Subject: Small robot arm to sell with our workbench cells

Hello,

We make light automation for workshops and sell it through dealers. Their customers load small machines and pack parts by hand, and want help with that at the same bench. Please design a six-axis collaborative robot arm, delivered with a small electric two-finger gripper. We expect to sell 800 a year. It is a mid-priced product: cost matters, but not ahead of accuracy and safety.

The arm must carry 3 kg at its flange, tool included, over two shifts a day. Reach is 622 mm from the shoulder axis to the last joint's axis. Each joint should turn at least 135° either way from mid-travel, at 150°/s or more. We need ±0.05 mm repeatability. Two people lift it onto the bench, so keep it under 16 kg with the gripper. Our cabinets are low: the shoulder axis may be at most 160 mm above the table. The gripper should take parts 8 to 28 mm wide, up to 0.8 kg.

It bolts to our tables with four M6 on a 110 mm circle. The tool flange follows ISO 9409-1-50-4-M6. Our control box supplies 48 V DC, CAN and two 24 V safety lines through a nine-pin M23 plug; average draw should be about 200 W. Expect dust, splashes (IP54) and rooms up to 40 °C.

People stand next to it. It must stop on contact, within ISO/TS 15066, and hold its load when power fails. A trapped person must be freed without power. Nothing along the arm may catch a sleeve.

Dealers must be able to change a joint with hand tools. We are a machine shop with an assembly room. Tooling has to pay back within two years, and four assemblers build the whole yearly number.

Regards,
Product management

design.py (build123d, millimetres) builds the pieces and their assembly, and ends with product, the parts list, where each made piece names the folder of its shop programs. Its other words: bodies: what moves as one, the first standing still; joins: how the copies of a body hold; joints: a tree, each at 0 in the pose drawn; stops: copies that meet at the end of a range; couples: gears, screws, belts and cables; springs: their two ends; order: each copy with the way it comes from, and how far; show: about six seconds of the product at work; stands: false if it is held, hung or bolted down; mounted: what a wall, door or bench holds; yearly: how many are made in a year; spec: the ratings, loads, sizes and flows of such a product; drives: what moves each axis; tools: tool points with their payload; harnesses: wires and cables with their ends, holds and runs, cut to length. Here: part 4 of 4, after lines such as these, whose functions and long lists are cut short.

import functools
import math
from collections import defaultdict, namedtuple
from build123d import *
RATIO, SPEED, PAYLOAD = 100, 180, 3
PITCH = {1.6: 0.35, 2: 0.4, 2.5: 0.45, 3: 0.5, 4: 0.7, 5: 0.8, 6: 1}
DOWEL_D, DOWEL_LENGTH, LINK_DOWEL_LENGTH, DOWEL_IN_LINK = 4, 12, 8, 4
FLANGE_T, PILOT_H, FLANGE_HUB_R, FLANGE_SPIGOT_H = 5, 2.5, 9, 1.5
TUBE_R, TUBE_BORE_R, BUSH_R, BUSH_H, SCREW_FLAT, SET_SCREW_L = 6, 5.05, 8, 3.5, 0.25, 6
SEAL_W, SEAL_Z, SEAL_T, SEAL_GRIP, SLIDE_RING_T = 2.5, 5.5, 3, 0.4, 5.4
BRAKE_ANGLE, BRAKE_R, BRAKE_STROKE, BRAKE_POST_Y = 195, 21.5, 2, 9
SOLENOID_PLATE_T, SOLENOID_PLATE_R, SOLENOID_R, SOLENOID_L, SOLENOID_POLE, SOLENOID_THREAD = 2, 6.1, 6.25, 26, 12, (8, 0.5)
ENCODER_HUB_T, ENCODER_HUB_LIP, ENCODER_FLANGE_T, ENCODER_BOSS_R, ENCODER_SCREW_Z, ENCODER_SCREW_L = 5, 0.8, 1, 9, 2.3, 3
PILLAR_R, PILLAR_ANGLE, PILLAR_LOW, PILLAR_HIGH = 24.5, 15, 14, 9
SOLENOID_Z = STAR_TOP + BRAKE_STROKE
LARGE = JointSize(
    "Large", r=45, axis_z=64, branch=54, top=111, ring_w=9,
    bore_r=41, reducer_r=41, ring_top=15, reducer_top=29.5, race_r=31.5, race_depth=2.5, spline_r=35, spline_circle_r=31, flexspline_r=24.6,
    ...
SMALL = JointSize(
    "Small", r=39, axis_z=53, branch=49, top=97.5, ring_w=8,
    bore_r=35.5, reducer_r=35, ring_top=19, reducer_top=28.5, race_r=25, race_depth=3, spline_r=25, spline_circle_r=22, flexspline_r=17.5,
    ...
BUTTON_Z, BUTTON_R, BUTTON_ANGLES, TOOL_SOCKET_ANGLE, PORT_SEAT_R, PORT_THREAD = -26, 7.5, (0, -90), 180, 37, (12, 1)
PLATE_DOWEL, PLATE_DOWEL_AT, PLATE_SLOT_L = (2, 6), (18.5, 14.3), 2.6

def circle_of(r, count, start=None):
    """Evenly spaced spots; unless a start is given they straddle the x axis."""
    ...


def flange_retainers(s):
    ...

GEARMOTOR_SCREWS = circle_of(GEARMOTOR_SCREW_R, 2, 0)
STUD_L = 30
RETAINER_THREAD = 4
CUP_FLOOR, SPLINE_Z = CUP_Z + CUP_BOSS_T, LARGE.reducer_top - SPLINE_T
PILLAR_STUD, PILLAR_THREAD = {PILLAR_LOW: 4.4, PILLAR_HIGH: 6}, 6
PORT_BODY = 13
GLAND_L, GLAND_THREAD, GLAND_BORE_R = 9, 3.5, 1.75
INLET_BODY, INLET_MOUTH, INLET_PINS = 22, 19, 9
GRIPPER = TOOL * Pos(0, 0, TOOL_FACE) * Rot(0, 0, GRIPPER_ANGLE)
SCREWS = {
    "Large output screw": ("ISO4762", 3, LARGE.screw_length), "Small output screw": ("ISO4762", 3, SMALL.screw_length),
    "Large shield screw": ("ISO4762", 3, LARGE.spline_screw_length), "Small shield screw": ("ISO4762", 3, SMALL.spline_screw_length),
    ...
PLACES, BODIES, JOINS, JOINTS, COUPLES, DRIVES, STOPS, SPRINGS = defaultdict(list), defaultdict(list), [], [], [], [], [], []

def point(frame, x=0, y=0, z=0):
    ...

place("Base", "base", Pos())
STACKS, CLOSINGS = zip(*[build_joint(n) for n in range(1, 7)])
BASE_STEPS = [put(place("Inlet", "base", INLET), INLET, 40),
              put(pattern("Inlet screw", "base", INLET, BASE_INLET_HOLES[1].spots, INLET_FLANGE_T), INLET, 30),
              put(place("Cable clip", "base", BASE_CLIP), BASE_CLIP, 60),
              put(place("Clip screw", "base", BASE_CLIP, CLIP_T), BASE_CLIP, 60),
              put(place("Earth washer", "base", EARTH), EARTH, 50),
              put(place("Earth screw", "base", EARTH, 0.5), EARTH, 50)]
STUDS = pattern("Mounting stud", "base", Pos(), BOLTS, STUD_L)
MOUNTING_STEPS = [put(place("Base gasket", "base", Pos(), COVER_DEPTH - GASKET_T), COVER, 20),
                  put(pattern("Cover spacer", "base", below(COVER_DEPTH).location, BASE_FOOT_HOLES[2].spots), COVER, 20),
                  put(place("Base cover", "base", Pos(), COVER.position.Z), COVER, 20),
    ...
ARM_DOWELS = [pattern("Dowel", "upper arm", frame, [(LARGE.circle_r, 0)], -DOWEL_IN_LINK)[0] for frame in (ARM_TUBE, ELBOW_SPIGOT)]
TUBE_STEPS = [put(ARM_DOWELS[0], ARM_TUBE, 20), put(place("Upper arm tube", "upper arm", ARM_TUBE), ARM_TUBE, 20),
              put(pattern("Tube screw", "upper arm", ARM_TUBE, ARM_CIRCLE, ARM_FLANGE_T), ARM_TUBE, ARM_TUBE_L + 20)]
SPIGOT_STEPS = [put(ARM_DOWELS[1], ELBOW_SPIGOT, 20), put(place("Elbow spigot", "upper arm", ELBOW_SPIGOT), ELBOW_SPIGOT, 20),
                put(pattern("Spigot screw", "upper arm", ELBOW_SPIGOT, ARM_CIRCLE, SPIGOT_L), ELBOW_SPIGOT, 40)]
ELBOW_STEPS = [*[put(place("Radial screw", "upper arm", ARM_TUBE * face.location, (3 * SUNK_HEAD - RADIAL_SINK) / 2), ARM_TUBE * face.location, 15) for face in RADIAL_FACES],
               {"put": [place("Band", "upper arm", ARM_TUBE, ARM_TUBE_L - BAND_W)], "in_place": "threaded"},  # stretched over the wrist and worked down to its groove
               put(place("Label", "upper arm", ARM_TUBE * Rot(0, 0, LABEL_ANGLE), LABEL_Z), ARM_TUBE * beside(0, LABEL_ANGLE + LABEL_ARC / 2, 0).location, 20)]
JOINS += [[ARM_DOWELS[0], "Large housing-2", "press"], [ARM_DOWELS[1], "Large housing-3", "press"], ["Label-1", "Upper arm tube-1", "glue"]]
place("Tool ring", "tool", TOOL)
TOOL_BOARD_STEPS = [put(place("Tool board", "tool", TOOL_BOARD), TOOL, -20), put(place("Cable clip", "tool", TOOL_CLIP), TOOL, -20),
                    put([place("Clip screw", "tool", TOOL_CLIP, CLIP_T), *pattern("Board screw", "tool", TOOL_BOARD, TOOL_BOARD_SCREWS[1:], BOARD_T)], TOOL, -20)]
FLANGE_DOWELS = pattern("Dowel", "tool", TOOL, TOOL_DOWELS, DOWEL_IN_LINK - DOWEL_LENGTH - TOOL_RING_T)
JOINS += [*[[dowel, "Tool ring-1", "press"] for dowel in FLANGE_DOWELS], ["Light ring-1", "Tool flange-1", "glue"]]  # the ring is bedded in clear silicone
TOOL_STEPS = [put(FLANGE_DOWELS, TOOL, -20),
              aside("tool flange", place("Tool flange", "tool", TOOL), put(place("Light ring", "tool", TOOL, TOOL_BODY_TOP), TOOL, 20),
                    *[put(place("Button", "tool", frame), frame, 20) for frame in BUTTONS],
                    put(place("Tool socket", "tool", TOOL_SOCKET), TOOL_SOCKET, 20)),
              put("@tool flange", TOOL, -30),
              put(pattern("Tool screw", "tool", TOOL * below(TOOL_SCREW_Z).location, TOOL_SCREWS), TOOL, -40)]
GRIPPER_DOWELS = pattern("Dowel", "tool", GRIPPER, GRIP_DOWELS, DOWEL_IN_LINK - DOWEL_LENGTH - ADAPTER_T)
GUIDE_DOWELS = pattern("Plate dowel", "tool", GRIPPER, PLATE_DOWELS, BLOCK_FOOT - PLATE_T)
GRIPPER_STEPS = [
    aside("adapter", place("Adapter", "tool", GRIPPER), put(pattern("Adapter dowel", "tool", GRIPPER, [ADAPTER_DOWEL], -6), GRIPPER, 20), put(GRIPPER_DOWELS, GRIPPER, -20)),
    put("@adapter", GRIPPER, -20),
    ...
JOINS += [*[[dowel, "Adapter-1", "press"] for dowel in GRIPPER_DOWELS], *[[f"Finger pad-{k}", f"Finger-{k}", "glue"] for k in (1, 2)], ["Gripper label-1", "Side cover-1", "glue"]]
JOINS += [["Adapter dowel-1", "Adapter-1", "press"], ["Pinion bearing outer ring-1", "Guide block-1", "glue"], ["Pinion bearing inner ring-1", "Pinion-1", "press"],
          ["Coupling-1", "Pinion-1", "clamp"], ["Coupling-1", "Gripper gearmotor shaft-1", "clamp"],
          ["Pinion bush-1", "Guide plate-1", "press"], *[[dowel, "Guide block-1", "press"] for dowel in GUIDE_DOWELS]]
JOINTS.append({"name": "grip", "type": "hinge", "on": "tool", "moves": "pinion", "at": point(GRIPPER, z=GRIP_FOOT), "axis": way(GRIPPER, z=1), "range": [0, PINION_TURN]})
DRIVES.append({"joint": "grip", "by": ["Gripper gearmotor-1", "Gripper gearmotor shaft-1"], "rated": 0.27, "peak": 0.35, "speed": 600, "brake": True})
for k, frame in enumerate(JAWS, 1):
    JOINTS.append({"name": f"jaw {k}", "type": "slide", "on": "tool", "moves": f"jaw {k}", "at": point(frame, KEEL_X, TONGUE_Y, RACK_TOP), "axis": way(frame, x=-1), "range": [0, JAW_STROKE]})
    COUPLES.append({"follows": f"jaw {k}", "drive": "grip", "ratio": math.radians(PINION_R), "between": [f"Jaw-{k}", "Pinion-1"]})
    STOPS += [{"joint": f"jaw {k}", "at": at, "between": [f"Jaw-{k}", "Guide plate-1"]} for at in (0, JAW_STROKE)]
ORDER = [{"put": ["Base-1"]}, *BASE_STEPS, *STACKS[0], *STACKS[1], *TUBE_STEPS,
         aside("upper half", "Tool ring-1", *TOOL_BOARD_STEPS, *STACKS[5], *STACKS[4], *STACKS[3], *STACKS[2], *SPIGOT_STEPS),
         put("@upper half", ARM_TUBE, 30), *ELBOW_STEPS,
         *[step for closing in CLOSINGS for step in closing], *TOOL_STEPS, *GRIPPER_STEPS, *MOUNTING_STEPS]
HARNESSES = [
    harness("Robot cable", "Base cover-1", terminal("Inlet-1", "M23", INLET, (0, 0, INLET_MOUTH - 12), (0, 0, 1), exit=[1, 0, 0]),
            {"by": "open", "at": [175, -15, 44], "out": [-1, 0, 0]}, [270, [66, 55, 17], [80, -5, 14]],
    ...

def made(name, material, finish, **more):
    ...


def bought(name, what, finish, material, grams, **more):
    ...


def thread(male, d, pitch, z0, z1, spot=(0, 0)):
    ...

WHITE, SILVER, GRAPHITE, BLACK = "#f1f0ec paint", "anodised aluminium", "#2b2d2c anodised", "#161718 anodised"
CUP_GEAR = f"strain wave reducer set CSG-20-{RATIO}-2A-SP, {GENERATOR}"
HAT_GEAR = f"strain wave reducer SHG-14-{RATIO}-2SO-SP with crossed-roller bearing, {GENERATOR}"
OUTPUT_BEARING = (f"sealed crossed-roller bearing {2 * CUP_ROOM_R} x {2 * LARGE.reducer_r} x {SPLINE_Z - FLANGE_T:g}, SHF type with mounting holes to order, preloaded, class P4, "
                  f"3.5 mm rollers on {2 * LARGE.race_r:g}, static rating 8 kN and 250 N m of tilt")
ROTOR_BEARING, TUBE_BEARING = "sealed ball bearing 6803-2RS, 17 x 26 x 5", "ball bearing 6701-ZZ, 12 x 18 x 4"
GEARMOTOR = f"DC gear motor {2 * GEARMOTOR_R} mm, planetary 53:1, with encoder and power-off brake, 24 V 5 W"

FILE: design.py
# 1050 ampere-turns on its 6 mm plunger give 4.9 N across the stroke cold, and 3.5 N at 65 C
SOLENOID = f"tubular push solenoid {2 * SOLENOID_R:g} x {SOLENOID_L} with hand button, 24 V, 3.5 N at 2 mm, held at 0.5 W after a 50 ms push of 0.8 A"

def spline_threads(s, z):
    return [thread(False, 3, PITCH[3], z, z - s.spline_thread, spot) for spot in circle_of(s.spline_circle_r, s.spline_screws)]


def retainer_threads(s):
    return [thread(False, 2, PITCH[2], FLANGE_T, FLANGE_T + RETAINER_THREAD, spot) for spot in flange_retainers(s)]


def joint_pieces(s):
    motor = f"frameless brushless motor {2 * s.stator_r} x {s.stack} with thermistor, 48 V, {s.motor_torque} N m, {s.amps} A, 3000 rpm"
    return {
        **made(f"{s.name} housing", "aluminium A356", WHITE),
        **made(f"{s.name} cap", "PC-ABS", "#efeeea plastic"),
        **made(f"{s.name} cap ring", "PC-ABS", "#f05a22 plastic"),
        **made(f"{s.name} cap gasket", "foam", "#e4e3df rubber"),
        **made(f"{s.name} output flange", "aluminium 7075-T6", "aluminium"),
        **made(f"{s.name} output tube", "alloy steel 42CrMo4", "steel"),
        **made(f"{s.name} front shield", "aluminium 6061-T6", "aluminium"),
        **made(f"{s.name} motor bell", "aluminium 6061-T6", "aluminium"),
        **made(f"{s.name} rotor shaft", "alloy steel 42CrMo4", "steel"),
        **made(f"{s.name} slide ring", "acetal (POM)", "#8c8c8c plastic"),
        **bought(f"{s.name} stator", motor, "copper", "steel", s.stator_grams),
        **bought(f"{s.name} rotor", motor, "blackened steel", "steel", s.rotor_grams),
        **bought(f"{s.name} clutch spring", f"wave spring 23 x 28, free height {s.clutch_free}, {s.clutch_force} N at {s.clutch_fitted:g}", "steel", "spring steel", s.clutch_grams, flexible=True),
        **bought(f"{s.name} lip seal", f"rotary lip seal {2 * s.reducer_r} x {2 * s.seal_r:g} x {SEAL_T}, NBR", "black rubber", "rubber NBR", 2)}


RELEASE = {f"J{n} brake": BRAKE_STROKE for n in range(1, 7)}

product = {
    "name": "FAIRINO FR3 collaborative robot arm with gripper",
    "yearly": 800,
    "pieces": {
        **joint_pieces(LARGE), **joint_pieces(SMALL),
        **made("Base", "aluminium A356", WHITE),
        **made("Base cover", "aluminium 5052-H32", "aluminium"),
        **made("Base gasket", "foam", "#e4e3df rubber"),
        **made("Upper arm tube", "aluminium 6061-T6", WHITE),
        **made("Elbow spigot", "aluminium 6061-T6", "aluminium"),
        **made("Band", "silicone", "#9a9ba1 rubber", flexible=True),
        **made("Label", "PET", "#e6e7ea plastic", flexible=True),
        **made("Forearm", "aluminium A356", WHITE),
        **made("Push pad", "rubber NBR", "#f05a22 rubber"),
        **made("Rotor hub", "free-cutting steel 11SMnPb30", "steel"),
        **made("Brake star", "spring steel", "steel"),
        **made("Brake pin", "alloy steel 42CrMo4", "steel"),
        **made("Brake spring", "spring steel", "steel"),
        **made("Solenoid plate", "stainless steel 304", "stainless steel"),
        **made("Encoder hub", "aluminium 6061-T6", "aluminium"),
        **made("Heat bridge", "aluminium 6061-T6", "aluminium"),
        **made("Lead guide", "phenolic laminate", "brown plastic"),
        **made("Pressure washer", "spring steel", "steel"),
        **made("Drive clip", "acetal (POM)", "white plastic"),
        **made("Cable bush", "TPU", "black rubber"),
        **made("Cable clip", "acetal (POM)", "white plastic"),
        **made("Encoder board", "FR4", "green"),
        **made("Drive board", "FR4", "green"),
        **made("Tool ring", "aluminium 6061-T6", SILVER),
        **made("Light ring", "PC", "#d6e9ff plastic"),
        **made("Tool flange", "aluminium 6061-T6", SILVER),
        **made("Tool board", "FR4", "green"),
        **made("Adapter", "aluminium 6061-T6", SILVER),
        **made("Gripper body", "aluminium 6063-T6", GRAPHITE),
        **made("Side cover", "aluminium 5052-H32", GRAPHITE),
        **made("Guide block", "aluminium 7075-T6", BLACK),
        **made("Guide plate", "spring steel", "blackened steel"),
        **made("Motor bridge", "aluminium 6061-T6", "aluminium"),
        **made("Pinion", "alloy steel 42CrMo4", "steel"),
        **made("Pinion bush", "phosphor bronze", "bronze"),
        **made("Jaw", "alloy steel 42CrMo4", "blackened steel"),
        **made("Finger", "aluminium 6061-T6", BLACK),
        **made("Finger pad", "rubber NBR", "black rubber"),
        **made("Gripper label", "PET", "#e6e7ea plastic"),
        **made("Gripper board", "FR4", "green"),
        **{name: {"bought": f"{standard} M{d}x{length}", **({"finish": "stainless steel"} if name in ("Cap screw", "Side cover screw") else {})}
           for name, (standard, d, length) in SCREWS.items()},
        "Set screw": {"bought": f"ISO4026 M2x{SET_SCREW_L}"},
        "Encoder set screw": {"bought": f"ISO4026 M2x{ENCODER_SCREW_L}"},
        "Dowel": {"bought": f"ISO2338 {DOWEL_D}x{DOWEL_LENGTH}"},
        "Link dowel": {"bought": f"ISO2338 {DOWEL_D}x{LINK_DOWEL_LENGTH}"},
        "Plate dowel": {"bought": f"ISO2338 {PLATE_DOWEL[0]}x{PLATE_DOWEL[1]}"},
        "Adapter dowel": {"bought": "ISO2338 6x12"},
        **bought("Housing washer", "wedge-lock washer DIN 25201 M4, 4.4 x 7.6 x 1.8", "zinc steel", "steel", 0.4),
        **bought("Rotor shim", "shim ring DIN 988 16 x 22 x 0.5, chosen from 0.1 to 1 in steps of 0.1", "steel", "steel", 0.7),
        **bought("Output shim", "shim ring 10.2 x 11.9 x 0.9, chosen from 0.1 to 1.7 in steps of 0.1", "steel", "steel", 0.2),
        **bought("Gap pad", "thermal pad 10 x 12 x 2, very soft silicone gap filler, tacky, insulating, 5 W/mK", "#8f9bb0 rubber", "silicone", 0.8),
        **bought("Earth washer", "serrated lock washer DIN 6798 A 3.2", "zinc steel", "spring steel", 0.1),
        **bought("Cover spacer", "spacer 3.2 x 5 x 1", "brass", "brass", 0.1),
        "Mounting stud": {"bought": f"ROD M6x{STUD_L}"},
        "Mounting washer": {"bought": "ISO7089 M6"},
        "Mounting nut": {"bought": "ISO4032 M6"},
        **bought("Large flexspline", CUP_GEAR, "steel", "steel", 35),
        **bought("Large circular spline", CUP_GEAR, "blackened steel", "steel", 105),
        **bought("Large wave generator", CUP_GEAR, "steel", "steel", 90),
        **bought("Output bearing outer ring", OUTPUT_BEARING, "steel", "steel", 145, threads=retainer_threads(LARGE)),
        **bought("Output bearing inner ring", OUTPUT_BEARING, "steel", "steel", 140, threads=spline_threads(LARGE, SPLINE_Z)),
        **bought("Small flexspline", HAT_GEAR, "steel", "steel", 210, threads=retainer_threads(SMALL)),
        **bought("Small circular spline", HAT_GEAR, "blackened steel", "steel", 165, threads=spline_threads(SMALL, SMALL.reducer_top)),
        **bought("Small wave generator", HAT_GEAR, "steel", "steel", 35),
        **bought("Rotor bearing inner ring", ROTOR_BEARING, "steel", "steel", 3.5),
        **bought("Rotor bearing outer ring", ROTOR_BEARING, "steel", "steel", 4.5),
        **bought("Tube bearing inner ring", TUBE_BEARING, "steel", "steel", 1.3),
        **bought("Tube bearing outer ring", TUBE_BEARING, "steel", "steel", 1.8),
        **bought("Tube seal", "rotary lip seal 12 x 16 x 3, NBR", "black rubber", "rubber NBR", 0.5),
        **bought("Clutch lining", "friction washer 22.2 x 29 x 0.5, resin-bonded aramid, friction 0.35 dry on steel", "brown plastic", "phenolic laminate", 0.2),
        "Pinion bearing inner ring": {"bought": "BEARING 683"},
        "Pinion bearing outer ring": {"bought": "BEARING 683"},
        **bought("Wave washer", "wave washer 21 x 25.5, free height 1.8, 40 N at 0.8", "steel", "spring steel", 0.5, flexible=True),
        **bought("Circlip", "circlip DIN 471 22 x 1.2", "blackened steel", "spring steel", 1.5, flexible=True),
        **bought("Magnet ring", "nonius magnet ring 15 x 29 x 1.5 with a 22 mm collar, 32 and 31 pole pairs", "dark grey plastic", "steel", 5),
        **bought("Solenoid", SOLENOID, "zinc steel", "steel", 17, threads=[thread(True, *SOLENOID_THREAD, SOLENOID_PLATE_T, 0)]),
        **bought("Solenoid plunger", SOLENOID, "steel", "steel", 3),
        **bought("Brake spacer", f"spacer 2.7 x 4.5 x {SOLENOID_Z:g}", "brass", "brass", 0.9),
        **{name: {"bought": f"hexagon pillar M2.5 x {height}, male-female", "finish": "brass", "material": "brass", "grams": 1.5,
                  "threads": [thread(True, 2.5, PITCH[2.5], 0, -PILLAR_STUD[height]), thread(False, 2.5, PITCH[2.5], height, height - PILLAR_THREAD)]}
           for name, height in (("Encoder pillar", PILLAR_LOW), ("Drive pillar", PILLAR_HIGH))},
        **bought("Button", "flush metal push button M12, IP65, 24 V 0.1 A", "stainless steel", "stainless steel", 8, threads=[thread(True, *PORT_THREAD, 0, -PORT_BODY)]),
        **bought("Tool socket", "panel socket M12, 8 pins, 30 V 2 A", "chrome", "brass", 12, threads=[thread(True, *PORT_THREAD, 0, -PORT_BODY), thread(True, *PORT_THREAD, 3, 11)]),
        **bought("Tool plug", "angled cable plug M12, 8 pins, 30 V 2 A", "black plastic", "PA6", 14, threads=[thread(False, *PORT_THREAD, 3, 11.5)]),
        **bought("Inlet", f"flange socket M23 with its O-ring, {INLET_PINS} pins, 20 A", "chrome", "zinc", 55),
        **bought("Gripper gland", "miniature cable gland M6 x 0.75 for 3.5 mm cable", "black plastic", "PA6", 1, threads=[thread(True, 6, 0.75, 0, -GLAND_THREAD)]),
        **bought("Gripper gearmotor", GEARMOTOR, "steel", "steel", 105,
                 threads=[thread(False, 2, PITCH[2], 0, 3.5, spot) for spot in GEARMOTOR_SCREWS]),
        **bought("Gripper gearmotor shaft", GEARMOTOR, "steel", "steel", 2),
        **bought("Coupling", "elastomer clamp coupling 8 x 12, bores 3 and 3, 0.5 N m", "aluminium", "aluminium", 1.5),
    },
    "bodies": dict(BODIES),
    "joins": JOINS,
    "joints": JOINTS,
    "couples": COUPLES,
    "drives": DRIVES,
    "stops": STOPS,
    "springs": SPRINGS,
    "harnesses": HARNESSES,
    "tools": [{"on": "Tool flange-1", "at": point(GRIPPER), "payload_kg": PAYLOAD}],
    "order": ORDER,
    "show": [{"light": True, "seconds": 0.2},
             {"move": RELEASE, "seconds": 0.2},
             {"move": {"J2": 8, "J3": 14, "J4": 22}, "seconds": 0.9},
             {"move": {"grip": 110}, "seconds": 0.4},
             {"move": {"J1": -50, "J2": -30, "J3": 25, "J4": -5, "J5": -45, "J6": 60}, "seconds": 1.2},
             {"move": {"J1": -110, "J2": -8, "J3": 45, "J4": 37, "J5": 0, "J6": 180}, "seconds": 1.3},
             {"move": {"grip": 0}, "seconds": 0.4},
             {"move": {"J1": 0, "J2": 0, "J3": 0, "J4": 0, "J6": 0}, "seconds": 1.6}],
    "stands": False,
    "mounted": ["Base-1", *STUDS],
    "spec": {"grams": 14400, "volts": 48, "watts": 200, "ip": 54, "mates": [["Tool flange-1", "PCD 50"], ["Base-1", "PCD 110"]]},
}
